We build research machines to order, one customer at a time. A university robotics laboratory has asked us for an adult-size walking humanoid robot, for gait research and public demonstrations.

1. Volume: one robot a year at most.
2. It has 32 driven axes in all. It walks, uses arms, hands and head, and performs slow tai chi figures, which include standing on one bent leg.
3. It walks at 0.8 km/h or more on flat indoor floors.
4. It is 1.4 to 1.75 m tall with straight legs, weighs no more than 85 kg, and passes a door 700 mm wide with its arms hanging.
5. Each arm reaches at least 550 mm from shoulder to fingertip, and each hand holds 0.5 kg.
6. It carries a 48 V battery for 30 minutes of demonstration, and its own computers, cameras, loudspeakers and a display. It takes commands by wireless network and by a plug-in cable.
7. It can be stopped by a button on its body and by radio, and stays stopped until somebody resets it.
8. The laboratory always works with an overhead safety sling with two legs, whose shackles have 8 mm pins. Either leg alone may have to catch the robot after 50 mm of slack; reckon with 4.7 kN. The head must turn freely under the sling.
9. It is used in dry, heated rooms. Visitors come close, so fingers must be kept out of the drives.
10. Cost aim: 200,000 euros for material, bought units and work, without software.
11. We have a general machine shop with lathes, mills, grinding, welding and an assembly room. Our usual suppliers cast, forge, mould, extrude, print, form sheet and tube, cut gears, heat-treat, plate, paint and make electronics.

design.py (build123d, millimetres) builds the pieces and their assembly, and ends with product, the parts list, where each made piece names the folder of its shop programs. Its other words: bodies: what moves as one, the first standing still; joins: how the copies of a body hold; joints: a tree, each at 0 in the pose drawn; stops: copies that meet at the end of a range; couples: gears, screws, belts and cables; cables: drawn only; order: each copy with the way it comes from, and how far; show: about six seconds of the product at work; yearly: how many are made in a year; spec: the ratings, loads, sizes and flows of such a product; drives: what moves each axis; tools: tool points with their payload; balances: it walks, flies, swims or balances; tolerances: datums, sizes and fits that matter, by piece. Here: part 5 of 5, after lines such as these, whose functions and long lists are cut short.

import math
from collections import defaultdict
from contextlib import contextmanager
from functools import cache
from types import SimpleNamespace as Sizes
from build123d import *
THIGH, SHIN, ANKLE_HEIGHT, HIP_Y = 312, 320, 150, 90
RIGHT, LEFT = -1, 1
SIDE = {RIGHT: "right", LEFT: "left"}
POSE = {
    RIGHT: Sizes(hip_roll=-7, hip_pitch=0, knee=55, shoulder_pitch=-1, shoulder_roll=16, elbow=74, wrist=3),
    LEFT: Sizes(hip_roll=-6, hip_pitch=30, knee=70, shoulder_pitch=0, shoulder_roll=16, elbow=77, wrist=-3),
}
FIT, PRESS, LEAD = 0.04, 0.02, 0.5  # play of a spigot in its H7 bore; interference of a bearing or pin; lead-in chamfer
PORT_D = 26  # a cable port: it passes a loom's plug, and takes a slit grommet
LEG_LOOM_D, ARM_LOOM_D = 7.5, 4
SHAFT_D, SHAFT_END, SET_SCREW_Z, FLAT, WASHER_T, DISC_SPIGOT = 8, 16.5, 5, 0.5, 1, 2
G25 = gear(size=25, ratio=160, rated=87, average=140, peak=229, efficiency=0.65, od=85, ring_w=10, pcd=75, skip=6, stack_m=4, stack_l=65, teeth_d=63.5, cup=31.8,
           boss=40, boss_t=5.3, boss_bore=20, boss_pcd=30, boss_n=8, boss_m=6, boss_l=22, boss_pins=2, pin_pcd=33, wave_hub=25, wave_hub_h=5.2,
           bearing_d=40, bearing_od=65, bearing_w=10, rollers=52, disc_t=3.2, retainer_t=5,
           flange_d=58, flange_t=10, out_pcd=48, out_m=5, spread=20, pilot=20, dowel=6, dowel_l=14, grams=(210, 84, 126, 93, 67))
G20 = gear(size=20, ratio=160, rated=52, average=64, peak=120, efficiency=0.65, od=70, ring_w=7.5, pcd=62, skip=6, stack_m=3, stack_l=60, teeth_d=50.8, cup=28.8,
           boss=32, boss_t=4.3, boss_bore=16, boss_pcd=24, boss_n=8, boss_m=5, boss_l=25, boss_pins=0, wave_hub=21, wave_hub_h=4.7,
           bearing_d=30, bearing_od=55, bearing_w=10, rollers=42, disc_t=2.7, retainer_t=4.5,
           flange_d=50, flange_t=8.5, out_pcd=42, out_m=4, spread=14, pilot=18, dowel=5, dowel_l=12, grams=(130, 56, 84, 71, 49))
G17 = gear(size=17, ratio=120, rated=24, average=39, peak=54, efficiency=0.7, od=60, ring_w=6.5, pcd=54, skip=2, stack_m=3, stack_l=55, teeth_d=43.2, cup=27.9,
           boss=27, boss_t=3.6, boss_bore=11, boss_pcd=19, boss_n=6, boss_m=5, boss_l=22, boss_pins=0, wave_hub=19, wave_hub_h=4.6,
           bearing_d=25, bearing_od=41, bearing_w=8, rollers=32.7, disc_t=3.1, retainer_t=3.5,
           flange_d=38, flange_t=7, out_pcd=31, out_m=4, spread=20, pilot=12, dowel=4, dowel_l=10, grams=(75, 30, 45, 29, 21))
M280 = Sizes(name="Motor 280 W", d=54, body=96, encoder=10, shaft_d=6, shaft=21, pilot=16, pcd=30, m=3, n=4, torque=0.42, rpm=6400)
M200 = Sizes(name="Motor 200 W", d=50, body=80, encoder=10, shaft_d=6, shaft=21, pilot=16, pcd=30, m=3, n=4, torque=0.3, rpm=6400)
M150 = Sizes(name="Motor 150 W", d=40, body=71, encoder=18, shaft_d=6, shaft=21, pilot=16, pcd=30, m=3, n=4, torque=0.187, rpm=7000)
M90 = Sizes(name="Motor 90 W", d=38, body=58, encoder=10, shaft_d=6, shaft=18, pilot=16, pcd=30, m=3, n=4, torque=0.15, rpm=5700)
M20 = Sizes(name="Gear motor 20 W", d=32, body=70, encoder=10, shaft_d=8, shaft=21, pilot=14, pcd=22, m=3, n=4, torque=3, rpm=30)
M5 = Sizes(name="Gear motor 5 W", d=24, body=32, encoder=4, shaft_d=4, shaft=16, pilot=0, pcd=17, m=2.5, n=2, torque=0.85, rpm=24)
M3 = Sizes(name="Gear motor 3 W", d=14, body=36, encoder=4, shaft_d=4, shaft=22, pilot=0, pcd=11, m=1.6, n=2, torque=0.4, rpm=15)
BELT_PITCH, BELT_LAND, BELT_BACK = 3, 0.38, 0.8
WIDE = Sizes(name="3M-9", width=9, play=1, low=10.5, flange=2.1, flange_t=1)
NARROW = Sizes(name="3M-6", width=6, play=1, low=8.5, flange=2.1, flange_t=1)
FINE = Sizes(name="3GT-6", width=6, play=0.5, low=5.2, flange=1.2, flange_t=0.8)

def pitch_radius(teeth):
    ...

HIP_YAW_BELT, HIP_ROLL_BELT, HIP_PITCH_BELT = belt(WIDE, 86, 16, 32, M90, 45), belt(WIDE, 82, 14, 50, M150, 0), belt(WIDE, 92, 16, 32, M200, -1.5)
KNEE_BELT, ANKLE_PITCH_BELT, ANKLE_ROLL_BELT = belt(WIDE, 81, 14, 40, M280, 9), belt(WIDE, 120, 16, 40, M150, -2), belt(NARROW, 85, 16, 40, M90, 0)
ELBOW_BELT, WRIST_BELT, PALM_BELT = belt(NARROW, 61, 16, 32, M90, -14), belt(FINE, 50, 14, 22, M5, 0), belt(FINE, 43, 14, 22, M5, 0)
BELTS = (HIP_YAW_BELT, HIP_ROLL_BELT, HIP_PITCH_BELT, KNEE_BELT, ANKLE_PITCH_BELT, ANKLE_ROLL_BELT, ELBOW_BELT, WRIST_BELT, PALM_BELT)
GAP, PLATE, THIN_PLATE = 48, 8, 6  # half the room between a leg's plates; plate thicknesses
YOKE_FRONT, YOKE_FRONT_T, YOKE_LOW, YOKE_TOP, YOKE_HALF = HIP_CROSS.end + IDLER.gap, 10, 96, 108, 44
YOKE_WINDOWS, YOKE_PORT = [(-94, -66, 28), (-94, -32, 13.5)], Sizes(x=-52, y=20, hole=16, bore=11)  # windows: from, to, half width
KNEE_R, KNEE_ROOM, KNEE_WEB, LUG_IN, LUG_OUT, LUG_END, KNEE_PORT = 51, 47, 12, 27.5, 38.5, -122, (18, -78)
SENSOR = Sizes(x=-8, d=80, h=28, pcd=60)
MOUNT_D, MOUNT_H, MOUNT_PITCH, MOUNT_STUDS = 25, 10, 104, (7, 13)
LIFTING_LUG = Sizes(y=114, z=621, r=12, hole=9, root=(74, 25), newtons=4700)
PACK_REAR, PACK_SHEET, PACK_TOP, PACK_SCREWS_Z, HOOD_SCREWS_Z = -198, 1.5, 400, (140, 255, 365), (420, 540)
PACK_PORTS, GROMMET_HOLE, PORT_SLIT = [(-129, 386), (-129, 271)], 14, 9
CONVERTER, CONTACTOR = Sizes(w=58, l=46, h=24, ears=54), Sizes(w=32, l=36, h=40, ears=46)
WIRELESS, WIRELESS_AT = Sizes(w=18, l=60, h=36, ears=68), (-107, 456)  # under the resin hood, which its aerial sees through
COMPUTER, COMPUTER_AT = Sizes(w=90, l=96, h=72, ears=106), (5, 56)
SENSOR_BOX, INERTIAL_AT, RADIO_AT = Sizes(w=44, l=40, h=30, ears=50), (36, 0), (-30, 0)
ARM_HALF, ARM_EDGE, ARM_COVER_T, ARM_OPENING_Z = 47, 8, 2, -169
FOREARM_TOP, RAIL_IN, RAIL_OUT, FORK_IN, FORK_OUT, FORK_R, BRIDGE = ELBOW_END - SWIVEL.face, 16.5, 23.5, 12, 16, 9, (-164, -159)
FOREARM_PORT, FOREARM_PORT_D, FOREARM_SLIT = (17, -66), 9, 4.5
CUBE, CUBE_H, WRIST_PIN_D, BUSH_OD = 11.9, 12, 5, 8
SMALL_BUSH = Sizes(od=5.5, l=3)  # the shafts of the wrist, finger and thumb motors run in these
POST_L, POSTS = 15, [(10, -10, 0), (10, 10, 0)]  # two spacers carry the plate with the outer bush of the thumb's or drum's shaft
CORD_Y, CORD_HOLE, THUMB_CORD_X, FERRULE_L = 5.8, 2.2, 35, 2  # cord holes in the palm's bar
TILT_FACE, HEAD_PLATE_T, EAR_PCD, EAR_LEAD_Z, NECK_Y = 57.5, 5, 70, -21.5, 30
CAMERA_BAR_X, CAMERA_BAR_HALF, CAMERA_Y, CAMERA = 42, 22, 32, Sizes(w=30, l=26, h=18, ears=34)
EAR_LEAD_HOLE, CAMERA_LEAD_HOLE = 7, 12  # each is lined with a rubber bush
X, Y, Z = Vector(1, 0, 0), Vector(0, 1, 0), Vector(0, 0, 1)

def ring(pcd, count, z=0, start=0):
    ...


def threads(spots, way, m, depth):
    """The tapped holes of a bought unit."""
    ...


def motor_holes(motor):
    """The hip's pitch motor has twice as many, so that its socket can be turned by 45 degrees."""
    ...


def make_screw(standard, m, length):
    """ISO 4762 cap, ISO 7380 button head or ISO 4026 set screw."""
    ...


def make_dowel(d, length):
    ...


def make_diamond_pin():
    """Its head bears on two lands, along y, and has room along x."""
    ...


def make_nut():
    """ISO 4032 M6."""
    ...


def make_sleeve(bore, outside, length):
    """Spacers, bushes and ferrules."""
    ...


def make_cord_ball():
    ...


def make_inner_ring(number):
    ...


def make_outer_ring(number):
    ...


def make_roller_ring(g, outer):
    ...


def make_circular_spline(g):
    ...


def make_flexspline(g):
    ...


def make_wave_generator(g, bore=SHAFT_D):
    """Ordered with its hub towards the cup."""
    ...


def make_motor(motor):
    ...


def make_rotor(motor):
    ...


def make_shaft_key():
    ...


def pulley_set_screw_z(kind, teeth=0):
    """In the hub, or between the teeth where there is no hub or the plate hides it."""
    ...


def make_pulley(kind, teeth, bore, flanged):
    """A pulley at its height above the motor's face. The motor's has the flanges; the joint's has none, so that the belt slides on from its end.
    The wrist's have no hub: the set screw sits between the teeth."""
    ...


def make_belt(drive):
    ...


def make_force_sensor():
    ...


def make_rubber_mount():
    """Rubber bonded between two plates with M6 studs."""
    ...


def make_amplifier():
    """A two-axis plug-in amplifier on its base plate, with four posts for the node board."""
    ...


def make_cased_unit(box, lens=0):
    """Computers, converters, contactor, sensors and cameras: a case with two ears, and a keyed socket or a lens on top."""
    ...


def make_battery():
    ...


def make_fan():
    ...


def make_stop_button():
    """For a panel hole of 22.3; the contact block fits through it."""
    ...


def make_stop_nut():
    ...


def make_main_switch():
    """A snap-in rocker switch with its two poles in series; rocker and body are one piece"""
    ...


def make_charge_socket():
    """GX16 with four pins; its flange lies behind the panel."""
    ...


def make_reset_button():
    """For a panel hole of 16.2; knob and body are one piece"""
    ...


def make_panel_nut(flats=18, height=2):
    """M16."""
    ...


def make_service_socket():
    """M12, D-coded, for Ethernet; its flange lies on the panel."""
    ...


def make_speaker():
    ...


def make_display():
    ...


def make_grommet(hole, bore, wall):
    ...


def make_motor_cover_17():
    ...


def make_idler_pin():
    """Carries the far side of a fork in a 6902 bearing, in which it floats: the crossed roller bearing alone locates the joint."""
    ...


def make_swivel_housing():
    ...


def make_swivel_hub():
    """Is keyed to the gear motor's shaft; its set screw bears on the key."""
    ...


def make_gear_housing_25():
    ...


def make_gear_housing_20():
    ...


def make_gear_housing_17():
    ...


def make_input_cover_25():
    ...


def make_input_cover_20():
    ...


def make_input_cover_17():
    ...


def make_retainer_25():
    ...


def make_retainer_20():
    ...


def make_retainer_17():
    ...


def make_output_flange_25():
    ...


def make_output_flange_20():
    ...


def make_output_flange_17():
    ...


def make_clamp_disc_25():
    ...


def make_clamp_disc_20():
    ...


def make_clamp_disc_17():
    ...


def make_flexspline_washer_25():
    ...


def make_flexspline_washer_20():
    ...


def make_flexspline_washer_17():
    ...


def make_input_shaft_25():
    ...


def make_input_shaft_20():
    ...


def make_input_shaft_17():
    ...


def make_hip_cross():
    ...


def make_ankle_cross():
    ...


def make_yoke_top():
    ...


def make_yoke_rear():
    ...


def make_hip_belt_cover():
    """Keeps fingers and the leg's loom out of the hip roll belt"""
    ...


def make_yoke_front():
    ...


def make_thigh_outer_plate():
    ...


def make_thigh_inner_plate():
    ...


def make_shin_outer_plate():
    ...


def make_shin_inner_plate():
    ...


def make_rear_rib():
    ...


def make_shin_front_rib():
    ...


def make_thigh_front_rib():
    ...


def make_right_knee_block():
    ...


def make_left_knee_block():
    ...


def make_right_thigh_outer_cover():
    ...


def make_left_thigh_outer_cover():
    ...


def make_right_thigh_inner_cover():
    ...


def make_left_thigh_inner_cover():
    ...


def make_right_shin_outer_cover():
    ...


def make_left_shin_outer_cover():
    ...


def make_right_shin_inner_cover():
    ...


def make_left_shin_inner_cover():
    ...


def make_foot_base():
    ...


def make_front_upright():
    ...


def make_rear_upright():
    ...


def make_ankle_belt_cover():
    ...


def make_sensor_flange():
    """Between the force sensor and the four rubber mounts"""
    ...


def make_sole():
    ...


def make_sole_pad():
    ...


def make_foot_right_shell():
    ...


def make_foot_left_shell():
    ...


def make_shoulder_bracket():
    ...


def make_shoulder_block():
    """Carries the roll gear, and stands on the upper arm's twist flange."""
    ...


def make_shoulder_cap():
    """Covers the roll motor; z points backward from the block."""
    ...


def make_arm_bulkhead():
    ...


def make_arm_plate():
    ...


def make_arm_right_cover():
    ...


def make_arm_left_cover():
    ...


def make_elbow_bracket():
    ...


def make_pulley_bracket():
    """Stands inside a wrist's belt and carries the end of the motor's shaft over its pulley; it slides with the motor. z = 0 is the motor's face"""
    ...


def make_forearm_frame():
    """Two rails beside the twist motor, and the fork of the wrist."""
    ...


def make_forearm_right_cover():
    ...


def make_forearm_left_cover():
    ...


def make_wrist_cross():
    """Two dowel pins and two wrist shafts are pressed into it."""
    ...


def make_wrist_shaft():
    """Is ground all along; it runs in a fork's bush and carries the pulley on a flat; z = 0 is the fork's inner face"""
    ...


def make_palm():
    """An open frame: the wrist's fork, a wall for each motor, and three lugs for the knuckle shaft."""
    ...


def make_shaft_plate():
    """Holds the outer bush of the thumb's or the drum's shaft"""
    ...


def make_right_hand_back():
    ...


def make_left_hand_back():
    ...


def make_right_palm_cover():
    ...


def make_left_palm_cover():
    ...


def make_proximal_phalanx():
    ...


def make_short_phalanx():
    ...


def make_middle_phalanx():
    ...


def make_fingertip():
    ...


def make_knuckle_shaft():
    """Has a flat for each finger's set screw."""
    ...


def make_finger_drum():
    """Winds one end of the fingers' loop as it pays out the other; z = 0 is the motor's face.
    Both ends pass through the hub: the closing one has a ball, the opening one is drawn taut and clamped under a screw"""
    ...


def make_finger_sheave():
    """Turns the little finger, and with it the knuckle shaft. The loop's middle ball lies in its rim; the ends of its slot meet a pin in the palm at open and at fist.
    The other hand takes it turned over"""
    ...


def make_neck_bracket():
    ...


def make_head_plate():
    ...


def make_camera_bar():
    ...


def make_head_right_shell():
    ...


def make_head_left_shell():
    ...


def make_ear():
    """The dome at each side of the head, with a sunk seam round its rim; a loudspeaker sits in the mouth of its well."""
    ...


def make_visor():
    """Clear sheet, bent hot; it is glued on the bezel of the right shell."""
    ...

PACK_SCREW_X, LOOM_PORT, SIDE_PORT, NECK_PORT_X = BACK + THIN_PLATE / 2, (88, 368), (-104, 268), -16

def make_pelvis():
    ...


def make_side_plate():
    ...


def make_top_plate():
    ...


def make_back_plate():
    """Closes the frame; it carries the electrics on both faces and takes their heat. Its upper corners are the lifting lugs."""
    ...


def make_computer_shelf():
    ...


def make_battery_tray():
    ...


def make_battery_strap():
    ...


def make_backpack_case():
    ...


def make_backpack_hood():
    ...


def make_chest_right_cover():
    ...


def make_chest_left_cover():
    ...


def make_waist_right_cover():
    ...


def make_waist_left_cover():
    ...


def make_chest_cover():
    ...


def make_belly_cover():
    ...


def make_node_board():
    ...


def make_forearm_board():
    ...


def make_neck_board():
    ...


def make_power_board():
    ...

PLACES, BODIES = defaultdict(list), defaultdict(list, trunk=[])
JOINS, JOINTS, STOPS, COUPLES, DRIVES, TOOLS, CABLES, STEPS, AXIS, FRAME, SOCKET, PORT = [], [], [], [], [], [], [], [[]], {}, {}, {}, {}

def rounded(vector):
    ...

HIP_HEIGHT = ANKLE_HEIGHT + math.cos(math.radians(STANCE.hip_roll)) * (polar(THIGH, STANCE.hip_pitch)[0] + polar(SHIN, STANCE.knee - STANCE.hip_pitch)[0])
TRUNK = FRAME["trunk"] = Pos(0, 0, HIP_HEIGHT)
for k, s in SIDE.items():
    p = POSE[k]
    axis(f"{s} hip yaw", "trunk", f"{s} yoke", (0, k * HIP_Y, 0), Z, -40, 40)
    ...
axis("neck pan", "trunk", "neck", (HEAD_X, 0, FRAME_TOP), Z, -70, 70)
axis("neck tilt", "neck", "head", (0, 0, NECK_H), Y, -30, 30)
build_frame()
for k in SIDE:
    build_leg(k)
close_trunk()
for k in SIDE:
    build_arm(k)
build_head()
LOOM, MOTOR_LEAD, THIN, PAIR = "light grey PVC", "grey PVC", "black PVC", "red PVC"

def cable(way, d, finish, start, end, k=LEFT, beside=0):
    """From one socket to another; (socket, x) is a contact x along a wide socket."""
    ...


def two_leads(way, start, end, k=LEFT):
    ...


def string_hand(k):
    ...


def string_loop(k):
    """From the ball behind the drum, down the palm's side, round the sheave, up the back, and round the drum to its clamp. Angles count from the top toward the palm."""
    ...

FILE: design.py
for k, s in SIDE.items():
    cable(s + " leg feed", LEG_LOOM_D, THIN, f"power {s} leg", s + " hip node in", k)
    cable(s + " leg loom", LEG_LOOM_D, LOOM, s + " hip node out", s + " thigh node in", k)
    cable(s + " knee loom", LEG_LOOM_D, LOOM, s + " thigh node out", s + " shin node in", k)
    cable("arm feed", 6, THIN, f"power {s} arm", s + " shoulder node in", k)
    cable("arm link", 6, THIN, s + " shoulder node out", s + " arm node in", k)
    cable("forearm loom", ARM_LOOM_D, LOOM, s + " arm node out", s + " forearm board in", k)
    cable("force sensor", 4, THIN, s + " shin node out", s + " force sensor", k)
    two_leads("fan", f"power {s} fan", f"Fan-{1 if k == RIGHT else 2}", k)
    for node, a, b, d in (("hip node", "hip roll", "hip yaw", 5), ("thigh node", "knee", "hip pitch", 5), ("shin node", "ankle roll", "ankle pitch", 5),
                          ("shoulder node", "shoulder pitch", "shoulder roll", 4), ("arm node", "upper arm twist", "elbow", 4), ("forearm board", "forearm twist", "wrist deviation", 2.4)):
        cable(a, d, MOTOR_LEAD, f"{s} {node} A", f"{s} {a}", k)
        cable(b, d, MOTOR_LEAD, f"{s} {node} B", f"{s} {b}", k)
    for joint, x in (("wrist flexion", -4), ("thumb", 0), ("fingers", 4)):
        cable(joint, 1.4, THIN, (s + " forearm board hand", x), f"{s} {joint}", k)
    string_hand(k)
    string_loop(k)
    n = 1 if k == RIGHT else 2
    cable(s + " camera", 3, THIN, ("Computer-1", 3 * k), f"Camera-{n}")
    two_leads(s + " loudspeaker", ("Computer-1", 12 * k), f"Loudspeaker-{n}")
cable("battery", 7.5, PAIR, ("Battery-1", 4), "power battery")
cable("thermistors", 3, THIN, ("Battery-1", -8), "power thermistors")
cable("contactor", 7.5, PAIR, "power contactor", ("Contactor-1", -5))
cable("coil", 3, THIN, "power coil", ("Contactor-1", 6))
cable("24 V", 5, PAIR, "power 24 V", "Converter 24 V-1")
cable("12 V", 5, PAIR, "power 12 V", "Converter 12 V-1")
cable("shunt", 5, PAIR, "power shunt", "Shunt regulator-1")
cable("main switch", 4, THIN, "power main switch", "Main switch-1")
cable("charge socket", 4, THIN, "power charger", "Charge socket-1")
cable("stop", 3, THIN, "power stop", ("Stop button-1", -6))
cable("reset", 3, THIN, "power reset", "Reset button-1")
cable("radio", 4, THIN, "power radio", "Radio stop receiver-1")
cable("computer", 7, THIN, "power computer", ("Computer-2", 30))
cable("computer link", 5, THIN, ("Computer-2", -30), ("Computer-1", 32))
cable("inertial unit", 4, THIN, "Computer-2", "Inertial unit-1")
cable("display", 4, THIN, ("Computer-1", 22), "Display-1")
cable("wireless", 4, THIN, "Wireless bridge-1", ("Computer-1", -22))
cable("service", 4, THIN, "Service socket-1", ("Computer-1", -32))
cable("neck feed", 4, THIN, "power neck", "neck board in")
cable("neck pan", 3, MOTOR_LEAD, "neck board A", "neck pan")
cable("neck tilt", 3, MOTOR_LEAD, "neck board B", "neck tilt")

def leg_pose(k, forward, lift):
    """Joint values that hold the ankle so far ahead of the hip and the level sole so far above the floor."""
    s, p = SIDE[k], POSE[k]
    down = (HIP_HEIGHT - ANKLE_HEIGHT - lift) / math.cos(math.radians(p.hip_roll))
    reach = math.hypot(forward, down)
    knee = 180 - math.degrees(math.acos((THIGH ** 2 + SHIN ** 2 - reach ** 2) / (2 * THIGH * SHIN)))
    hip = math.degrees(math.atan2(forward, down) + math.acos((THIGH ** 2 + reach ** 2 - SHIN ** 2) / (2 * THIGH * reach)))
    return {f"{s} hip pitch": round(hip - p.hip_pitch, 1), f"{s} knee": round(knee - p.knee, 1), f"{s} ankle pitch": round(knee - hip - p.knee + p.hip_pitch, 1)}


def both(**angles):
    return {f"{s} {joint.replace('_', ' ')}": angle for joint, angle in angles.items() for s in SIDE.values()}


STRIDE = 165  # half of the robot's step
SHOW = [
    {"move": {**leg_pose(RIGHT, -40, 70), **leg_pose(LEFT, -40, 12), "left shoulder pitch": 12}, "seconds": 0.6},
    {"move": {**leg_pose(RIGHT, STRIDE, 12), **leg_pose(LEFT, -STRIDE, 12), "right shoulder pitch": -25, "left shoulder pitch": 30}, "seconds": 0.6},
    {"move": {**leg_pose(RIGHT, 0, 12), **leg_pose(LEFT, 0, 70), **both(shoulder_pitch=0)}, "seconds": 0.6},
    {"move": {**leg_pose(RIGHT, -STRIDE, 12), **leg_pose(LEFT, STRIDE, 12), "right shoulder pitch": 30, "left shoulder pitch": -25}, "seconds": 0.6},
    {"move": {**leg_pose(RIGHT, 20, 70), **leg_pose(LEFT, 0, 12), "right hip yaw": -15, "right hip roll": -4, "right ankle roll": 4, "neck pan": -40, "neck tilt": 10,
              **both(shoulder_pitch=45, shoulder_roll=45, upper_arm_twist=-20, elbow=-40, forearm_twist=60, wrist_flexion=-35, thumb=50)}, "seconds": 1.4},
    {"move": {**leg_pose(RIGHT, 0, 30), "right hip yaw": 0, "right hip roll": 0, "right ankle roll": 0, "left hip yaw": 10, "left hip roll": 6, "left ankle roll": -6, "neck pan": 35, "neck tilt": -10,
              **both(shoulder_pitch=70, shoulder_roll=5, upper_arm_twist=15, elbow=10, forearm_twist=-30, wrist_flexion=15, wrist_deviation=25, fingers=50, thumb=60)}, "seconds": 1.4},
    {"move": {drive["joint"]: 0 for drive in DRIVES}, "seconds": 1.2},
]


# ================================================================ pieces
MACHINED, BARE, SILVER = "aluminium 7075-T6", "aluminium", "#d2d5da paint"
MADE = {
    (MACHINED, BARE): [f"{piece} {n}" for piece in ("Gear housing", "Input cover", "Retainer", "Output flange", "Clamp disc") for n in (25, 20, 17)] + [
        "Motor cover 17", "Hip cross", "Ankle cross", "Yoke top", "Yoke rear", "Yoke front", "Thigh outer plate", "Thigh inner plate", "Shin outer plate", "Shin inner plate",
        "Right knee block", "Left knee block", "Foot base", "Front upright", "Rear upright", "Sensor flange", "Sole", "Pelvis", "Shoulder bracket", "Shoulder block",
        "Arm plate", "Elbow bracket", "Wrist cross", "Palm", "Pulley bracket", "Shaft plate", "Finger sheave"],
    ("aluminium 6061-T6", BARE): [
        "Rear rib", "Shin front rib", "Thigh front rib", "Side plate", "Top plate", "Back plate", "Computer shelf", "Battery tray", "Arm bulkhead", "Forearm frame",
        "Swivel housing", "Swivel hub", "Proximal phalanx", "Short phalanx", "Middle phalanx", "Fingertip", "Neck bracket", "Head plate", "Camera bar"],
    ("alloy steel 42CrMo4", "bright steel"): ["Input shaft 25", "Input shaft 20", "Input shaft 17", "Idler pin", "Knuckle shaft", "Wrist shaft"],
    ("stainless spring steel 301", "stainless steel"): ["Flexspline washer 25", "Flexspline washer 20", "Flexspline washer 17"],
    ("brass C360", "brass"): ["Finger drum"],
    ("aluminium 5052-H32", BARE): ["Battery strap"],
    ("aluminium 5052-H32", SILVER): ["Backpack case"],
    ("ABS", SILVER): [f"{side} {part} {face} cover" for side in ("Right", "Left") for part in ("thigh", "shin") for face in ("outer", "inner")],
    ("resin", SILVER): [f"{part} {side} {what}" for side in SIDE.values() for part, what in (
        ("Foot", "shell"), ("Waist", "cover"), ("Chest", "cover"), ("Arm", "cover"), ("Forearm", "cover"), ("Head", "shell"))] + [
        "Chest cover", "Belly cover", "Backpack hood", "Hip belt cover", "Ankle belt cover", "Shoulder cap", "Ear", "Right hand back", "Left hand back", "Right palm cover", "Left palm cover"],
    ("acrylic", "clear"): ["Visor"],
    ("rubber", "black rubber"): ["Sole pad"],
    ("FR4", "green"): ["Node board", "Forearm board", "Neck board", "Power board"],
}
PIECES = {name: {"folder": name.lower().replace(" ", "_"), "material": material, "finish": finish} for (material, finish), names in MADE.items() for name in names}
SCREW_KINDS = {"Screw": "ISO4762", "Button screw": "ISO7380", "Set screw": "ISO4026"}


def buy(piece, name, material, finish, grams, tapped=(), **more):
    if piece in PLACES:
        PIECES[piece] = {"bought": name, "material": material, "finish": finish, "grams": grams, **({"threads": list(tapped)} if tapped else {}), **more}


def male(d, pitch, z0, z1):
    return {"male": True, "d": d, "pitch": pitch, "from": [0, 0, z0], "to": [0, 0, z1]}


for piece in PLACES:
    kind, _, size = piece.rpartition(" ")
    if kind in SCREW_KINDS:
        PIECES[piece] = {"bought": f"{SCREW_KINDS[kind]} {size}", "finish": "zinc steel"}
    elif kind == "Dowel":
        PIECES[piece] = {"bought": f"ISO2338 {size}"}
    elif kind == "Nut":
        PIECES[piece] = {"bought": f"ISO4032 {size}", "finish": "zinc steel"}
    elif piece.startswith("Bearing 6"):
        PIECES[piece] = {"bought": f"BEARING {piece.split()[1]}"}
buy("Diamond pin 4x16", "diamond locating pin, straight, shank 4 x 6, head 3.95 x 10, hardened and ground", "bearing steel", "ground steel", 1.2)
for race, grams in (("outer", 14), ("inner", 8)):
    buy(f"Bearing 3804 {race} ring", "double-row angular contact ball bearing 3804, 20 x 32 x 10, sealed", "bearing steel", "ground steel", grams)

for g in (G25, G20, G17):
    reducer = f"strain wave reducer size {g.size}, {g.ratio} to 1, {g.rated} N m rated, {g.average} average, {g.peak} peak, cup kit with inward hub and plain bore"
    bearing = f"crossed roller bearing {g.bearing_d} x {g.bearing_od} x {g.bearing_w}, split outer ring, sealed on both sides"
    buy(f"Circular spline {g.size}", reducer, "cast iron", "grey steel", g.grams[0])
    buy(f"Flexspline {g.size}", reducer, "alloy steel", "bright steel", g.grams[1])
    for piece, bore in ((f"Wave generator {g.size}", SHAFT_D), (f"Wave generator {g.size} bore 6", M90.shaft_d)):
        buy(piece, reducer, "bearing steel", "bright steel", g.grams[2],
            [hole for way in (X, Y) for hole in threads([way * g.wave_hub / 2 + Z * g.set_screw_z], way, 3, (g.wave_hub - bore) / 2)])
    buy(f"Roller bearing {g.size} outer ring", bearing, "bearing steel", "ground steel", g.grams[3])
    buy(f"Roller bearing {g.size} inner ring", bearing, "bearing steel", "ground steel", g.grams[4])
ABSOLUTE, COUNTING = "multi-turn absolute encoder, RS-485, 12 V, which keeps its turns without power", "16-line encoder"
for kind, name, encoder, grams in ((M280, "DC servo motor 54 mm, 48 V, 280 W, 0.42 N m, 6400 rpm", ABSOLUTE, 1200),
                                   (M200, "DC servo motor 50 mm, 48 V, 200 W, 0.3 N m, 6400 rpm", ABSOLUTE, 880),
                                   (M150, "DC servo motor 40 mm, 48 V, 150 W, 0.187 N m, 7000 rpm", ABSOLUTE, 510),
                                   (M90, "DC servo motor 38 mm, 48 V, 90 W, 0.15 N m, 5700 rpm", ABSOLUTE, 380),
                                   (M20, "planetary gear motor 32 mm, 24 V, 20 W, 190 to 1, 3 N m, 30 rpm", ABSOLUTE, 340),
                                   (M5, "planetary gear motor 24 mm, 24 V, 5 W, 250 to 1, 0.85 N m, 24 rpm", COUNTING, 75),
                                   (M3, "planetary gear motor 14 mm, 24 V, 3 W, 400 to 1, 0.4 N m, 15 rpm", COUNTING, 32)):
    buy(kind.name, f"{name}, with {encoder}", "steel", "black steel", 0.7 * grams, threads(motor_holes(kind), Z, kind.m, 2 * kind.m))
    buy(kind.name + " shaft", f"{name}, with {encoder}", "steel", "bright steel", 0.3 * grams)
for drive in BELTS:
    kind = drive.kind
    for teeth, bore, rims in ((drive.small, drive.motor.shaft_d, "flanged"), (drive.large, WRIST_PIN_D if kind is FINE else SHAFT_D, "without flanges")):
        outer = bore / 2 + 4 if pulley_set_screw_z(kind, teeth) == SET_SCREW_Z else pitch_radius(teeth) - BELT_LAND
        buy(f"Pulley {kind.name} {teeth}T", f"timing pulley {kind.name[:-2]}, pitch {BELT_PITCH}, {teeth} teeth, {kind.width} mm belt, bore {bore}, {rims}", "aluminium 6061", BARE,
            round((teeth * BELT_PITCH) ** 2 * (kind.width + 4) / 4500), threads([(outer, 0, pulley_set_screw_z(kind, teeth))], X, 3, outer - bore / 2))
    buy(drive.name, f"timing belt {kind.name[:-2]}, round-tooth {BELT_PITCH} mm, {kind.width} wide, endless, {drive.teeth} teeth", "rubber", "black rubber",
        round(drive.teeth * BELT_PITCH * kind.width / 460, 1), flexible=True)
buy("Cord ferrule", "copper stop sleeve 3.4 x 2, crimped on its cord", "copper", "copper", 0.1)
buy("Cord ball", "stainless ball terminal 3 mm, swaged on its 0.8 mm cord", "stainless steel", "stainless steel", 0.1)
buy("Shaft key", "parallel key DIN6885 A 2 x 2 x 14, steel C45", "steel C45", "bright steel", 0.4)
buy("Small bush", "wrapped composite bush 4 x 5.5 x 3", "mild steel strip with sintered bronze and PTFE lining", "tin-plated steel", 0.26)
buy("Spacer M2.5x15", "aluminium round spacer M2.5 x 15, plain, bore 2.7, outside 5", "aluminium", BARE, 0.6)
buy("Spacer M3x5", "round spacer M3 x 5, bore 3.2, outside 6, nylon", "pa6", "natural white nylon", 0.1)
buy("Spacer M4x15", "round spacer M4 x 15, bore 4.2, outside 8, nylon", "pa6", "natural white nylon", 0.6)
buy("Spacer M2.5x3", "round spacer M2.5 x 3, bore 2.7, outside 5, nylon", "pa6", "natural white nylon", 0.05)
buy("Wrist bush", "sintered bronze bush 5 x 8 x 4", "sintered bronze", "bronze", 0.8)
buy("Force sensor", "six-axis force sensor 80 x 28, 2000 N, 100 N m, 12 V, with terminated CAN output", "aluminium", "#8c7b66 paint", 520, threads(ring(SENSOR.pcd, 4, SENSOR.h, 45), Z, 6, 10) + threads(ring(SENSOR.pcd, 4), -Z, 6, 10))
buy("Rubber mount", "rubber buffer mount 25 x 10 M6, two studs", "zinc steel and rubber", "black rubber", 22, [male(6, 1, 0, -MOUNT_STUDS[0]), male(6, 1, MOUNT_H, MOUNT_H + MOUNT_STUDS[1])])
buy("Amplifier", "two-axis servo amplifier 48 V (80 V at most), 8 A, 20 A peak, with enable input, fault output and settable I2t limit", "aluminium", "black paint", 130)
buy("Computer", "PC/104 computer stack 12 V, 25 W, with Ethernet switch, and video card or five terminated CAN ports", "aluminium", "dark grey paint", 650)
buy("Inertial unit", "inertial unit, three gyroscopes and three accelerometers, 12 V", "aluminium", "gold paint", 110)
buy("Radio stop receiver", "radio stop receiver 12 V, with relay contact", "ABS", "yellow plastic", 60)
buy("Wireless bridge", "wireless LAN bridge 2.4 GHz with built-in aerial, Ethernet, 12 V, 3 W", "ABS", "grey plastic", 60)
buy("Contactor", "DC contactor 80 V, 80 A, coil 12 V", "PBT", "black plastic", 180)
buy("Converter 24 V", "isolated DC converter 48 V (36 to 75 V) to 24 V, 150 W", "aluminium", "black paint", 160)
buy("Converter 12 V", "isolated DC converter 48 V (36 to 75 V) to 12 V, 150 W", "aluminium", "black paint", 160)
buy("Shunt regulator", "shunt regulator 66 V, 50 W, with braking resistor", "aluminium", "gold paint", 120)
buy("Camera", "colour camera 12 V, with lens", "aluminium", "black paint", 60)
buy("Battery", "NiMH battery pack 48 V, 10 Ah, 40 D cells, with two thermistors and 80 V fuse", "steel cells in PVC", "blue plastic", 7200)
buy("Fan", "axial fan 60 x 60 x 15, 12 V, 28 m3/h, 1.6 W", "pbt", "black plastic", 41)
buy("Stop button", "one-piece emergency stop switch, 22 mm body, mushroom head, 2 NC, 24 V, 3 A", "pa6", "red plastic", 56, [male(22, 1.5, -13, 0)])
buy("Stop button nut", "one-piece emergency stop switch, 22 mm body, mushroom head, 2 NC, 24 V, 3 A", "pa6", "grey plastic", 4, [{**male(22, 1.5, 0, 6), "male": False}])
buy("Main switch", "snap-in rocker switch 21 x 24, 2-pole, 80 V DC and 5 A with the poles in series", "pa66", "black plastic", 8)
buy("Charge socket", "circular panel socket 16 mm, 4 pins, 125 V, 7 A", "zinc alloy, nickel plated", "nickel", 12, [male(16, 1, 0, 11.5)])
buy("Charge socket nut", "circular panel socket 16 mm, 4 pins, 125 V, 7 A", "brass, nickel plated", "nickel", 1.4, [{**male(16, 1, 0, 2), "male": False}])
buy("Reset button", "momentary push button 16 mm, 1 NO, 24 V, 2 A", "brass, nickel plated", "nickel", 12, [male(16, 1, -14, 0)])
buy("Reset button nut", "momentary push button 16 mm, 1 NO, 24 V, 2 A", "brass, nickel plated", "nickel", 1.4, [{**male(16, 1, 0, 2), "male": False}])
buy("Service socket", "circular panel socket M12, D-coded, 4 poles, for Ethernet, thread M16 x 1.5", "brass, nickel plated", "nickel", 15, [male(16, 1.5, -15, 0)])
buy("Service socket nut", "circular panel socket M12, D-coded, 4 poles, for Ethernet, thread M16 x 1.5", "brass, nickel plated", "nickel", 3, [{**male(16, 1.5, 0, 3), "male": False}])
buy("Loudspeaker", "loudspeaker 58 mm, 8 ohm, 2 W", "zinc steel", "black paint", 50)
buy("Display", "LCD panel 104 x 92, 12 V", "glass", "dark grey plastic", 120)
buy("Camera lead grommet", "rubber sleeve grommet 12 x 8, bore 8", "rubber", "black rubber", 0.6)
buy("Ear lead grommet", "rubber sleeve grommet 7 x 5, bore 4.5", "rubber", "black rubber", 0.1)
buy("Grommet", "open rubber grommet, hole 14, wall 1.5, bore 10", "rubber", "black rubber", 1)
buy("Loom grip", "slit rubber strain relief grommet, hole 26, wall 8, for a cable of 8", "rubber", "black rubber", 8)
buy("Knee grip", "slit rubber strain relief grommet, hole 26, wall 11, for a cable of 8", "rubber", "black rubber", 10)
buy("Forearm grip", "slit rubber strain relief grommet, hole 9, wall 2, for a cable of 4", "rubber", "black rubber", 0.7)
buy("Yoke grommet", "slit rubber grommet, hole 16, wall 12, bore 11", "rubber", "black rubber", 3)
buy("Bundle grommet", "slit rubber grommet, hole 26, wall 8, bore 12", "rubber", "black rubber", 7)


def copies(piece, shape):
    return [at * shape for at in PLACES[piece]]


if __name__ == "__main__":
    assembly = Compound(children=[
        *copies("Pelvis", make_pelvis()),  # Pelvis
        *copies("Side plate", make_side_plate()),  # Side plate
        *copies("Gear housing 20", make_gear_housing_20()),  # Gear housing 20
        *copies("Retainer 20", make_retainer_20()),  # Retainer 20
        *copies("Output flange 20", make_output_flange_20()),  # Output flange 20
        *copies("Clamp disc 20", make_clamp_disc_20()),  # Clamp disc 20
        *copies("Flexspline washer 20", make_flexspline_washer_20()),  # Flexspline washer 20
        *copies("Input shaft 20", make_input_shaft_20()),  # Input shaft 20
        *copies("Input cover 20", make_input_cover_20()),  # Input cover 20
        *copies("Yoke top", make_yoke_top()),  # Yoke top
        *copies("Back plate", make_back_plate()),  # Back plate
        *copies("Battery tray", make_battery_tray()),  # Battery tray
        *copies("Node board", make_node_board()),  # Node board
        *copies("Neck board", make_neck_board()),  # Neck board
        *copies("Power board", make_power_board()),  # Power board
        *copies("Computer shelf", make_computer_shelf()),  # Computer shelf
        *copies("Gear housing 17", make_gear_housing_17()),  # Gear housing 17
        *copies("Retainer 17", make_retainer_17()),  # Retainer 17
        *copies("Output flange 17", make_output_flange_17()),  # Output flange 17
        *copies("Clamp disc 17", make_clamp_disc_17()),  # Clamp disc 17
        *copies("Flexspline washer 17", make_flexspline_washer_17()),  # Flexspline washer 17
        *copies("Motor cover 17", make_motor_cover_17()),  # Motor cover 17
        *copies("Top plate", make_top_plate()),  # Top plate
        *copies("Swivel housing", make_swivel_housing()),  # Swivel housing
        *copies("Swivel hub", make_swivel_hub()),  # Swivel hub
        *copies("Yoke rear", make_yoke_rear()),  # Yoke rear
        *copies("Gear housing 25", make_gear_housing_25()),  # Gear housing 25
        *copies("Retainer 25", make_retainer_25()),  # Retainer 25
        *copies("Output flange 25", make_output_flange_25()),  # Output flange 25
        *copies("Clamp disc 25", make_clamp_disc_25()),  # Clamp disc 25
        *copies("Flexspline washer 25", make_flexspline_washer_25()),  # Flexspline washer 25
        *copies("Input shaft 25", make_input_shaft_25()),  # Input shaft 25
        *copies("Input cover 25", make_input_cover_25()),  # Input cover 25
        *copies("Hip cross", make_hip_cross()),  # Hip cross
        *copies("Thigh outer plate", make_thigh_outer_plate()),  # Thigh outer plate
        *copies("Rear rib", make_rear_rib()),  # Rear rib
        *copies("Thigh front rib", make_thigh_front_rib()),  # Thigh front rib
        *copies("Sole", make_sole()),  # Sole
        *copies("Sole pad", make_sole_pad()),  # Sole pad
        *copies("Sensor flange", make_sensor_flange()),  # Sensor flange
        *copies("Foot base", make_foot_base()),  # Foot base
        *copies("Front upright", make_front_upright()),  # Front upright
        *copies("Ankle belt cover", make_ankle_belt_cover()),  # Ankle belt cover
        *copies("Ankle cross", make_ankle_cross()),  # Ankle cross
        *copies("Rear upright", make_rear_upright()),  # Rear upright
        *copies("Idler pin", make_idler_pin()),  # Idler pin
        *copies("Foot right shell", make_foot_right_shell()),  # Foot right shell
        *copies("Foot left shell", make_foot_left_shell()),  # Foot left shell
        *copies("Shin outer plate", make_shin_outer_plate()),  # Shin outer plate
        *copies("Shin front rib", make_shin_front_rib()),  # Shin front rib
        *copies("Right knee block", make_right_knee_block()),  # Right knee block
        *copies("Shin inner plate", make_shin_inner_plate()),  # Shin inner plate
        *copies("Right shin outer cover", make_right_shin_outer_cover()),  # Right shin outer cover
        *copies("Right shin inner cover", make_right_shin_inner_cover()),  # Right shin inner cover
        *copies("Thigh inner plate", make_thigh_inner_plate()),  # Thigh inner plate
        *copies("Right thigh outer cover", make_right_thigh_outer_cover()),  # Right thigh outer cover
        *copies("Right thigh inner cover", make_right_thigh_inner_cover()),  # Right thigh inner cover
        *copies("Hip belt cover", make_hip_belt_cover()),  # Hip belt cover
        *copies("Yoke front", make_yoke_front()),  # Yoke front
        *copies("Left knee block", make_left_knee_block()),  # Left knee block
        *copies("Left shin outer cover", make_left_shin_outer_cover()),  # Left shin outer cover
        *copies("Left shin inner cover", make_left_shin_inner_cover()),  # Left shin inner cover
        *copies("Left thigh outer cover", make_left_thigh_outer_cover()),  # Left thigh outer cover
        *copies("Left thigh inner cover", make_left_thigh_inner_cover()),  # Left thigh inner cover
        *copies("Battery strap", make_battery_strap()),  # Battery strap
        *copies("Backpack case", make_backpack_case()),  # Backpack case
        *copies("Backpack hood", make_backpack_hood()),  # Backpack hood
        *copies("Waist right cover", make_waist_right_cover()),  # Waist right cover
        *copies("Chest right cover", make_chest_right_cover()),  # Chest right cover
        *copies("Waist left cover", make_waist_left_cover()),  # Waist left cover
        *copies("Chest left cover", make_chest_left_cover()),  # Chest left cover
        *copies("Belly cover", make_belly_cover()),  # Belly cover
        *copies("Chest cover", make_chest_cover()),  # Chest cover
        *copies("Shoulder bracket", make_shoulder_bracket()),  # Shoulder bracket
        *copies("Arm bulkhead", make_arm_bulkhead()),  # Arm bulkhead
        *copies("Arm plate", make_arm_plate()),  # Arm plate
        *copies("Input shaft 17", make_input_shaft_17()),  # Input shaft 17
        *copies("Input cover 17", make_input_cover_17()),  # Input cover 17
        *copies("Forearm frame", make_forearm_frame()),  # Forearm frame
        *copies("Forearm board", make_forearm_board()),  # Forearm board
        *copies("Palm", make_palm()),  # Palm
        *copies("Finger drum", make_finger_drum()),  # Finger drum
        *copies("Finger sheave", make_finger_sheave()),  # Finger sheave
        *copies("Shaft plate", make_shaft_plate()),  # Shaft plate
        *copies("Pulley bracket", make_pulley_bracket()),  # Pulley bracket
        *copies("Proximal phalanx", make_proximal_phalanx()),  # Proximal phalanx
        *copies("Middle phalanx", make_middle_phalanx()),  # Middle phalanx
        *copies("Fingertip", make_fingertip()),  # Fingertip
        *copies("Short phalanx", make_short_phalanx()),  # Short phalanx
        *copies("Knuckle shaft", make_knuckle_shaft()),  # Knuckle shaft
        *copies("Wrist cross", make_wrist_cross()),  # Wrist cross
        *copies("Wrist shaft", make_wrist_shaft()),  # Wrist shaft
        *copies("Right hand back", make_right_hand_back()),  # Right hand back
        *copies("Right palm cover", make_right_palm_cover()),  # Right palm cover
        *copies("Forearm right cover", make_forearm_right_cover()),  # Forearm right cover
        *copies("Forearm left cover", make_forearm_left_cover()),  # Forearm left cover
        *copies("Elbow bracket", make_elbow_bracket()),  # Elbow bracket
        *copies("Arm right cover", make_arm_right_cover()),  # Arm right cover
        *copies("Arm left cover", make_arm_left_cover()),  # Arm left cover
        *copies("Shoulder block", make_shoulder_block()),  # Shoulder block
        *copies("Shoulder cap", make_shoulder_cap()),  # Shoulder cap
        *copies("Left hand back", make_left_hand_back()),  # Left hand back
        *copies("Left palm cover", make_left_palm_cover()),  # Left palm cover
        *copies("Neck bracket", make_neck_bracket()),  # Neck bracket
        *copies("Camera bar", make_camera_bar()),  # Camera bar
        *copies("Head plate", make_head_plate()),  # Head plate
        *copies("Head right shell", make_head_right_shell()),  # Head right shell
        *copies("Ear", make_ear()),  # Ear
        *copies("Head left shell", make_head_left_shell()),  # Head left shell
        *copies("Visor", make_visor()),  # Visor
        *copies("Amplifier", make_amplifier()),  # Amplifier
        *copies("Battery", make_battery()),  # Battery
        *copies("Bearing 3804 inner ring", make_inner_ring(3804)),  # Bearing 3804 inner ring
        *copies("Bearing 3804 outer ring", make_outer_ring(3804)),  # Bearing 3804 outer ring
        *copies("Bearing 685 inner ring", make_inner_ring(685)),  # Bearing 685 inner ring
        *copies("Bearing 685 outer ring", make_outer_ring(685)),  # Bearing 685 outer ring
        *copies("Bearing 688 inner ring", make_inner_ring(688)),  # Bearing 688 inner ring
        *copies("Bearing 688 outer ring", make_outer_ring(688)),  # Bearing 688 outer ring
        *copies("Bearing 6902 inner ring", make_inner_ring(6902)),  # Bearing 6902 inner ring
        *copies("Bearing 6902 outer ring", make_outer_ring(6902)),  # Bearing 6902 outer ring
        *copies("Belt 3GT-6 x 129", make_belt(PALM_BELT)),  # Belt 3GT-6 x 129
        *copies("Belt 3GT-6 x 150", make_belt(WRIST_BELT)),  # Belt 3GT-6 x 150
        *copies("Belt 3M-6 x 183", make_belt(ELBOW_BELT)),  # Belt 3M-6 x 183
        *copies("Belt 3M-6 x 255", make_belt(ANKLE_ROLL_BELT)),  # Belt 3M-6 x 255
        *copies("Belt 3M-9 x 243", make_belt(KNEE_BELT)),  # Belt 3M-9 x 243
        *copies("Belt 3M-9 x 246", make_belt(HIP_ROLL_BELT)),  # Belt 3M-9 x 246
        *copies("Belt 3M-9 x 258", make_belt(HIP_YAW_BELT)),  # Belt 3M-9 x 258
        *copies("Belt 3M-9 x 276", make_belt(HIP_PITCH_BELT)),  # Belt 3M-9 x 276
        *copies("Belt 3M-9 x 360", make_belt(ANKLE_PITCH_BELT)),  # Belt 3M-9 x 360
        *copies("Bundle grommet", make_grommet(PORT_D, 12, PLATE)),  # Bundle grommet
        *copies("Button screw M2.5x6", make_screw("ISO7380", 2.5, 6)),  # Button screw M2.5x6
        *copies("Button screw M2.5x8", make_screw("ISO7380", 2.5, 8)),  # Button screw M2.5x8
        *copies("Button screw M3x10", make_screw("ISO7380", 3, 10)),  # Button screw M3x10
        *copies("Button screw M3x12", make_screw("ISO7380", 3, 12)),  # Button screw M3x12
        *copies("Button screw M3x14", make_screw("ISO7380", 3, 14)),  # Button screw M3x14
        *copies("Button screw M3x8", make_screw("ISO7380", 3, 8)),  # Button screw M3x8
        *copies("Button screw M4x12", make_screw("ISO7380", 4, 12)),  # Button screw M4x12
        *copies("Button screw M4x14", make_screw("ISO7380", 4, 14)),  # Button screw M4x14
        *copies("Button screw M4x16", make_screw("ISO7380", 4, 16)),  # Button screw M4x16
        *copies("Button screw M4x6", make_screw("ISO7380", 4, 6)),  # Button screw M4x6
        *copies("Button screw M5x18", make_screw("ISO7380", 5, 18)),  # Button screw M5x18
        *copies("Button screw M6x18", make_screw("ISO7380", 6, 18)),  # Button screw M6x18
        *copies("Button screw M6x20", make_screw("ISO7380", 6, 20)),  # Button screw M6x20
        *copies("Button screw M6x22", make_screw("ISO7380", 6, 22)),  # Button screw M6x22
        *copies("Camera", make_cased_unit(CAMERA, lens=14)),  # Camera
        *copies("Camera lead grommet", make_sleeve(8, CAMERA_LEAD_HOLE - 0.1, PLATE)),  # Camera lead grommet
        *copies("Charge socket", make_charge_socket()),  # Charge socket
        *copies("Charge socket nut", make_panel_nut()),  # Charge socket nut
        *copies("Circular spline 17", make_circular_spline(G17)),  # Circular spline 17
        *copies("Circular spline 20", make_circular_spline(G20)),  # Circular spline 20
        *copies("Circular spline 25", make_circular_spline(G25)),  # Circular spline 25
        *copies("Computer", make_cased_unit(COMPUTER)),  # Computer
        *copies("Contactor", make_cased_unit(CONTACTOR)),  # Contactor
        *copies("Converter 12 V", make_cased_unit(CONVERTER)),  # Converter 12 V
        *copies("Converter 24 V", make_cased_unit(CONVERTER)),  # Converter 24 V
        *copies("Cord ball", make_cord_ball()),  # Cord ball
        *copies("Cord ferrule", make_sleeve(2.1, 3.4, FERRULE_L)),  # Cord ferrule
        *copies("Diamond pin 4x16", make_diamond_pin()),  # Diamond pin 4x16
        *copies("Display", make_display()),  # Display
        *copies("Dowel 2.5x8", make_dowel(2.5, 8)),  # Dowel 2.5x8
        *copies("Dowel 2.5x10", make_dowel(2.5, 10)),  # Dowel 2.5x10
        *copies("Dowel 3x8", make_dowel(3, 8)),  # Dowel 3x8
        *copies("Dowel 3x14", make_dowel(3, 14)),  # Dowel 3x14
        *copies("Dowel 4x10", make_dowel(4, 10)),  # Dowel 4x10
        *copies("Dowel 4x12", make_dowel(4, 12)),  # Dowel 4x12
        *copies("Dowel 4x16", make_dowel(4, 16)),  # Dowel 4x16
        *copies("Dowel 5x12", make_dowel(5, 12)),  # Dowel 5x12
        *copies("Dowel 6x14", make_dowel(6, 14)),  # Dowel 6x14
        *copies("Ear lead grommet", make_sleeve(4.5, EAR_LEAD_HOLE - 0.1, HEAD_PLATE_T)),  # Ear lead grommet
        *copies("Fan", make_fan()),  # Fan
        *copies("Flexspline 17", make_flexspline(G17)),  # Flexspline 17
        *copies("Flexspline 20", make_flexspline(G20)),  # Flexspline 20
        *copies("Flexspline 25", make_flexspline(G25)),  # Flexspline 25
        *copies("Force sensor", make_force_sensor()),  # Force sensor
        *copies("Forearm grip", make_grommet(FOREARM_PORT_D, ARM_LOOM_D, ARM_COVER_T)),  # Forearm grip
        *copies("Gear motor 20 W", make_motor(M20)),  # Gear motor 20 W
        *copies("Gear motor 20 W shaft", make_rotor(M20)),  # Gear motor 20 W shaft
        *copies("Gear motor 3 W", make_motor(M3)),  # Gear motor 3 W
        *copies("Gear motor 3 W shaft", make_rotor(M3)),  # Gear motor 3 W shaft
        *copies("Gear motor 5 W", make_motor(M5)),  # Gear motor 5 W
        *copies("Gear motor 5 W shaft", make_rotor(M5)),  # Gear motor 5 W shaft
        *copies("Grommet", make_grommet(GROMMET_HOLE, 10, PACK_SHEET)),  # Grommet
        *copies("Inertial unit", make_cased_unit(SENSOR_BOX)),  # Inertial unit
        *copies("Knee grip", make_grommet(PORT_D, LEG_LOOM_D, LUG_OUT - LUG_IN)),  # Knee grip
        *copies("Loom grip", make_grommet(PORT_D, LEG_LOOM_D, PLATE)),  # Loom grip
        *copies("Loudspeaker", make_speaker()),  # Loudspeaker
        *copies("Main switch", make_main_switch()),  # Main switch
        *copies("Motor 150 W", make_motor(M150)),  # Motor 150 W
        *copies("Motor 150 W shaft", make_rotor(M150)),  # Motor 150 W shaft
        *copies("Motor 200 W", make_motor(M200)),  # Motor 200 W
        *copies("Motor 200 W shaft", make_rotor(M200)),  # Motor 200 W shaft
        *copies("Motor 280 W", make_motor(M280)),  # Motor 280 W
        *copies("Motor 280 W shaft", make_rotor(M280)),  # Motor 280 W shaft
        *copies("Motor 90 W", make_motor(M90)),  # Motor 90 W
        *copies("Motor 90 W shaft", make_rotor(M90)),  # Motor 90 W shaft
        *copies("Nut M6", make_nut()),  # Nut M6
        *copies("Pulley 3GT-6 14T", make_pulley(FINE, 14, M5.shaft_d, flanged=True)),  # Pulley 3GT-6 14T
        *copies("Pulley 3GT-6 22T", make_pulley(FINE, 22, WRIST_PIN_D, flanged=False)),  # Pulley 3GT-6 22T
        *copies("Pulley 3M-6 16T", make_pulley(NARROW, 16, M90.shaft_d, flanged=True)),  # Pulley 3M-6 16T
        *copies("Pulley 3M-6 32T", make_pulley(NARROW, 32, SHAFT_D, flanged=False)),  # Pulley 3M-6 32T
        *copies("Pulley 3M-6 40T", make_pulley(NARROW, 40, SHAFT_D, flanged=False)),  # Pulley 3M-6 40T
        *copies("Pulley 3M-9 14T", make_pulley(WIDE, 14, M90.shaft_d, flanged=True)),  # Pulley 3M-9 14T
        *copies("Pulley 3M-9 16T", make_pulley(WIDE, 16, M90.shaft_d, flanged=True)),  # Pulley 3M-9 16T
        *copies("Pulley 3M-9 32T", make_pulley(WIDE, 32, SHAFT_D, flanged=False)),  # Pulley 3M-9 32T
        *copies("Pulley 3M-9 40T", make_pulley(WIDE, 40, SHAFT_D, flanged=False)),  # Pulley 3M-9 40T
        *copies("Pulley 3M-9 50T", make_pulley(WIDE, 50, SHAFT_D, flanged=False)),  # Pulley 3M-9 50T
        *copies("Radio stop receiver", make_cased_unit(SENSOR_BOX)),  # Radio stop receiver
        *copies("Reset button", make_reset_button()),  # Reset button
        *copies("Reset button nut", make_panel_nut()),  # Reset button nut
        *copies("Roller bearing 17 inner ring", make_roller_ring(G17, outer=False)),  # Roller bearing 17 inner ring
        *copies("Roller bearing 17 outer ring", make_roller_ring(G17, outer=True)),  # Roller bearing 17 outer ring
        *copies("Roller bearing 20 inner ring", make_roller_ring(G20, outer=False)),  # Roller bearing 20 inner ring
        *copies("Roller bearing 20 outer ring", make_roller_ring(G20, outer=True)),  # Roller bearing 20 outer ring
        *copies("Roller bearing 25 inner ring", make_roller_ring(G25, outer=False)),  # Roller bearing 25 inner ring
        *copies("Roller bearing 25 outer ring", make_roller_ring(G25, outer=True)),  # Roller bearing 25 outer ring
        *copies("Rubber mount", make_rubber_mount()),  # Rubber mount
        *copies("Screw M1.6x4", make_screw("ISO4762", 1.6, 4)),  # Screw M1.6x4
        *copies("Screw M2.5x10", make_screw("ISO4762", 2.5, 10)),  # Screw M2.5x10
        *copies("Screw M2.5x22", make_screw("ISO4762", 2.5, 22)),  # Screw M2.5x22
        *copies("Screw M2x3", make_screw("ISO4762", 2, 3)),  # Screw M2x3
        *copies("Screw M2x6", make_screw("ISO4762", 2, 6)),  # Screw M2x6
        *copies("Screw M3x10", make_screw("ISO4762", 3, 10)),  # Screw M3x10
        *copies("Screw M3x12", make_screw("ISO4762", 3, 12)),  # Screw M3x12
        *copies("Screw M3x14", make_screw("ISO4762", 3, 14)),  # Screw M3x14
        *copies("Screw M3x16", make_screw("ISO4762", 3, 16)),  # Screw M3x16
        *copies("Screw M3x30", make_screw("ISO4762", 3, 30)),  # Screw M3x30
        *copies("Screw M3x55", make_screw("ISO4762", 3, 55)),  # Screw M3x55
        *copies("Screw M3x60", make_screw("ISO4762", 3, 60)),  # Screw M3x60
        *copies("Screw M3x8", make_screw("ISO4762", 3, 8)),  # Screw M3x8
        *copies("Screw M4x12", make_screw("ISO4762", 4, 12)),  # Screw M4x12
        *copies("Screw M4x14", make_screw("ISO4762", 4, 14)),  # Screw M4x14
        *copies("Screw M4x16", make_screw("ISO4762", 4, 16)),  # Screw M4x16
        *copies("Screw M4x18", make_screw("ISO4762", 4, 18)),  # Screw M4x18
        *copies("Screw M4x20", make_screw("ISO4762", 4, 20)),  # Screw M4x20
        *copies("Screw M4x65", make_screw("ISO4762", 4, 65)),  # Screw M4x65
        *copies("Screw M5x16", make_screw("ISO4762", 5, 16)),  # Screw M5x16
        *copies("Screw M5x18", make_screw("ISO4762", 5, 18)),  # Screw M5x18
        *copies("Screw M5x20", make_screw("ISO4762", 5, 20)),  # Screw M5x20
        *copies("Screw M5x22", make_screw("ISO4762", 5, 22)),  # Screw M5x22
        *copies("Screw M5x25", make_screw("ISO4762", 5, 25)),  # Screw M5x25
        *copies("Screw M6x14", make_screw("ISO4762", 6, 14)),  # Screw M6x14
        *copies("Screw M6x20", make_screw("ISO4762", 6, 20)),  # Screw M6x20
        *copies("Screw M6x22", make_screw("ISO4762", 6, 22)),  # Screw M6x22
        *copies("Service socket", make_service_socket()),  # Service socket
        *copies("Service socket nut", make_panel_nut(19, 3)),  # Service socket nut
        *copies("Set screw M3x3", make_screw("ISO4026", 3, 3)),  # Set screw M3x3
        *copies("Set screw M3x4", make_screw("ISO4026", 3, 4)),  # Set screw M3x4
        *copies("Set screw M3x5", make_screw("ISO4026", 3, 5)),  # Set screw M3x5
        *copies("Shaft key", make_shaft_key()),  # Shaft key
        *copies("Shunt regulator", make_cased_unit(CONVERTER)),  # Shunt regulator
        *copies("Small bush", make_sleeve(M3.shaft_d + FIT, SMALL_BUSH.od, SMALL_BUSH.l)),  # Small bush
        *copies("Spacer M2.5x3", make_sleeve(2.7, 5, 3)),  # Spacer M2.5x3
        *copies("Spacer M2.5x15", make_sleeve(2.7, 5, POST_L)),  # Spacer M2.5x15
        *copies("Spacer M3x5", make_sleeve(3.2, 6, 5)),  # Spacer M3x5
        *copies("Spacer M4x15", make_sleeve(4.2, 8, 15)),  # Spacer M4x15
        *copies("Stop button", make_stop_button()),  # Stop button
        *copies("Stop button nut", make_stop_nut()),  # Stop button nut
        *copies("Wave generator 17", make_wave_generator(G17)),  # Wave generator 17
        *copies("Wave generator 17 bore 6", make_wave_generator(G17, M90.shaft_d)),  # Wave generator 17 bore 6
        *copies("Wave generator 20", make_wave_generator(G20)),  # Wave generator 20
        *copies("Wave generator 25", make_wave_generator(G25)),  # Wave generator 25
        *copies("Wireless bridge", make_cased_unit(WIRELESS)),  # Wireless bridge
        *copies("Wrist bush", make_sleeve(WRIST_PIN_D + FIT, BUSH_OD, FORK_OUT - FORK_IN)),  # Wrist bush
        *copies("Yoke grommet", make_grommet(YOKE_PORT.hole, YOKE_PORT.bore, YOKE_TOP - YOKE_LOW)),  # Yoke grommet
    ])

product = {
    "name": "BHR-01 humanoid robot",
    "yearly": 1,
    "pieces": PIECES,
    "bodies": BODIES,
    "joins": JOINS,
    "joints": JOINTS,
    "stops": STOPS,
    "couples": COUPLES,
    "drives": DRIVES,
    "tools": TOOLS,
    "balances": True,  # without power it hangs from its lifting lugs

    # Rails: one NiMH pack gives 48 V, 10 Ah, fused at 40 A on the power board. The charge socket feeds it through a diode, and has a thermistor in the pack.
    # The pack stands at 58 V when full and 64 V on charge, and the shunt clamps at 66 V: every fuse, switch and contactor on it is rated 80 V DC.
    #   48 V, 40 A, behind the contactor: the ten two-axis amplifiers (8 A, 20 A peak) and the shunt regulator; 25 A fuse and 3 mm2 to each leg, 10 A and 1.5 mm2 to each arm.
    #   24 V, 6 A, from its converter behind the contactor and a 5 A fuse: the two forearm boards and the neck board, 3 A fuse each; their bridges limit each motor's current.
    #   The converter takes no current back, so a TVS diode on each of these boards takes the motors' braking energy and holds the rail under 35 V.
    #   12 V, 12 A, from its converter behind a 5 A fuse and the main switch: computers with inertial unit, cameras and display (7 A fuse); each limb's boards, encoders
    #   and force sensor (1.5 A); stop chain with radio stop and contactor's coil (1.5 A); neck (0.5 A); fans (0.5 A).
    # Each limb and the neck have a CAN line of their own in their loom, terminated in the motion computer and at the line's last unit.
    # Each motor's lead carries its winding and its encoder. Legs, arms and neck have multi-turn absolute encoders, set once in a standing jig;
    # wrists, fingers and thumbs have counting encoders, and find their zero against their stop pins at each start, at a third of their current.
    #   Hip node (leg feed): hip roll, hip yaw. Thigh node (leg loom): knee, hip pitch. Shin node (knee loom): ankle roll, ankle pitch, force sensor.
    #   Shoulder node (arm feed): shoulder pitch, shoulder roll. Arm node (arm link): upper arm twist, elbow.
    #   Forearm board (forearm loom): forearm twist, wrist deviation, wrist flexion, fingers, thumb. Neck board (neck feed): neck pan, neck tilt.
    #   Motion computer (computer lead): CAN lines, inertial unit. Vision computer (computer link): cameras, loudspeakers, display.
    #   Commands, programs and logs pass by Ethernet: through the wireless bridge, which takes its 12 V from the same lead, or the service socket, and on over the computer link.
    # Both contacts of the stop button and the radio stop lie in series with a self-holding relay, which feeds the contactor's coil: a stop cuts 48 V and 24 V,
    # leaves the logic on, and lasts until the reset button is pressed. No axis has a brake: the robot works under a slack two-leg sling on its lifting lugs.
    "cables": CABLES,
    # Where two dowels locate a butt joint, their holes are reamed through both pieces while these are screwed together
    "tolerances": {"together": [["Side plate", "Pelvis"], ["Side plate", "Top plate"], ["Yoke top", "Yoke rear"], ["Yoke top", "Yoke front"],
                                *([f"{side} knee block", f"Shin {plate} plate"] for side in ("Left", "Right") for plate in ("outer", "inner")),
                                ["Foot base", "Front upright"], ["Foot base", "Rear upright"], ["Arm bulkhead", "Arm plate"]]},
    "order": STEPS[0],
    "show": SHOW,
    "spec": {"grams": 76000, "volts": 48, "loads": [  # the sling catches the robot after 50 mm of slack, on one lug
        {"on": "Back plate-1", "newtons": LIFTING_LUG.newtons, "way": [0, 0, 1], "at": rounded((TRUNK * Pos(PACK_SCREW_X, LIFTING_LUG.y, LIFTING_LUG.z + LIFTING_LUG.hole / 2)).position)},
        {"joint": "left knee", "newton_metres": 150}]},
}
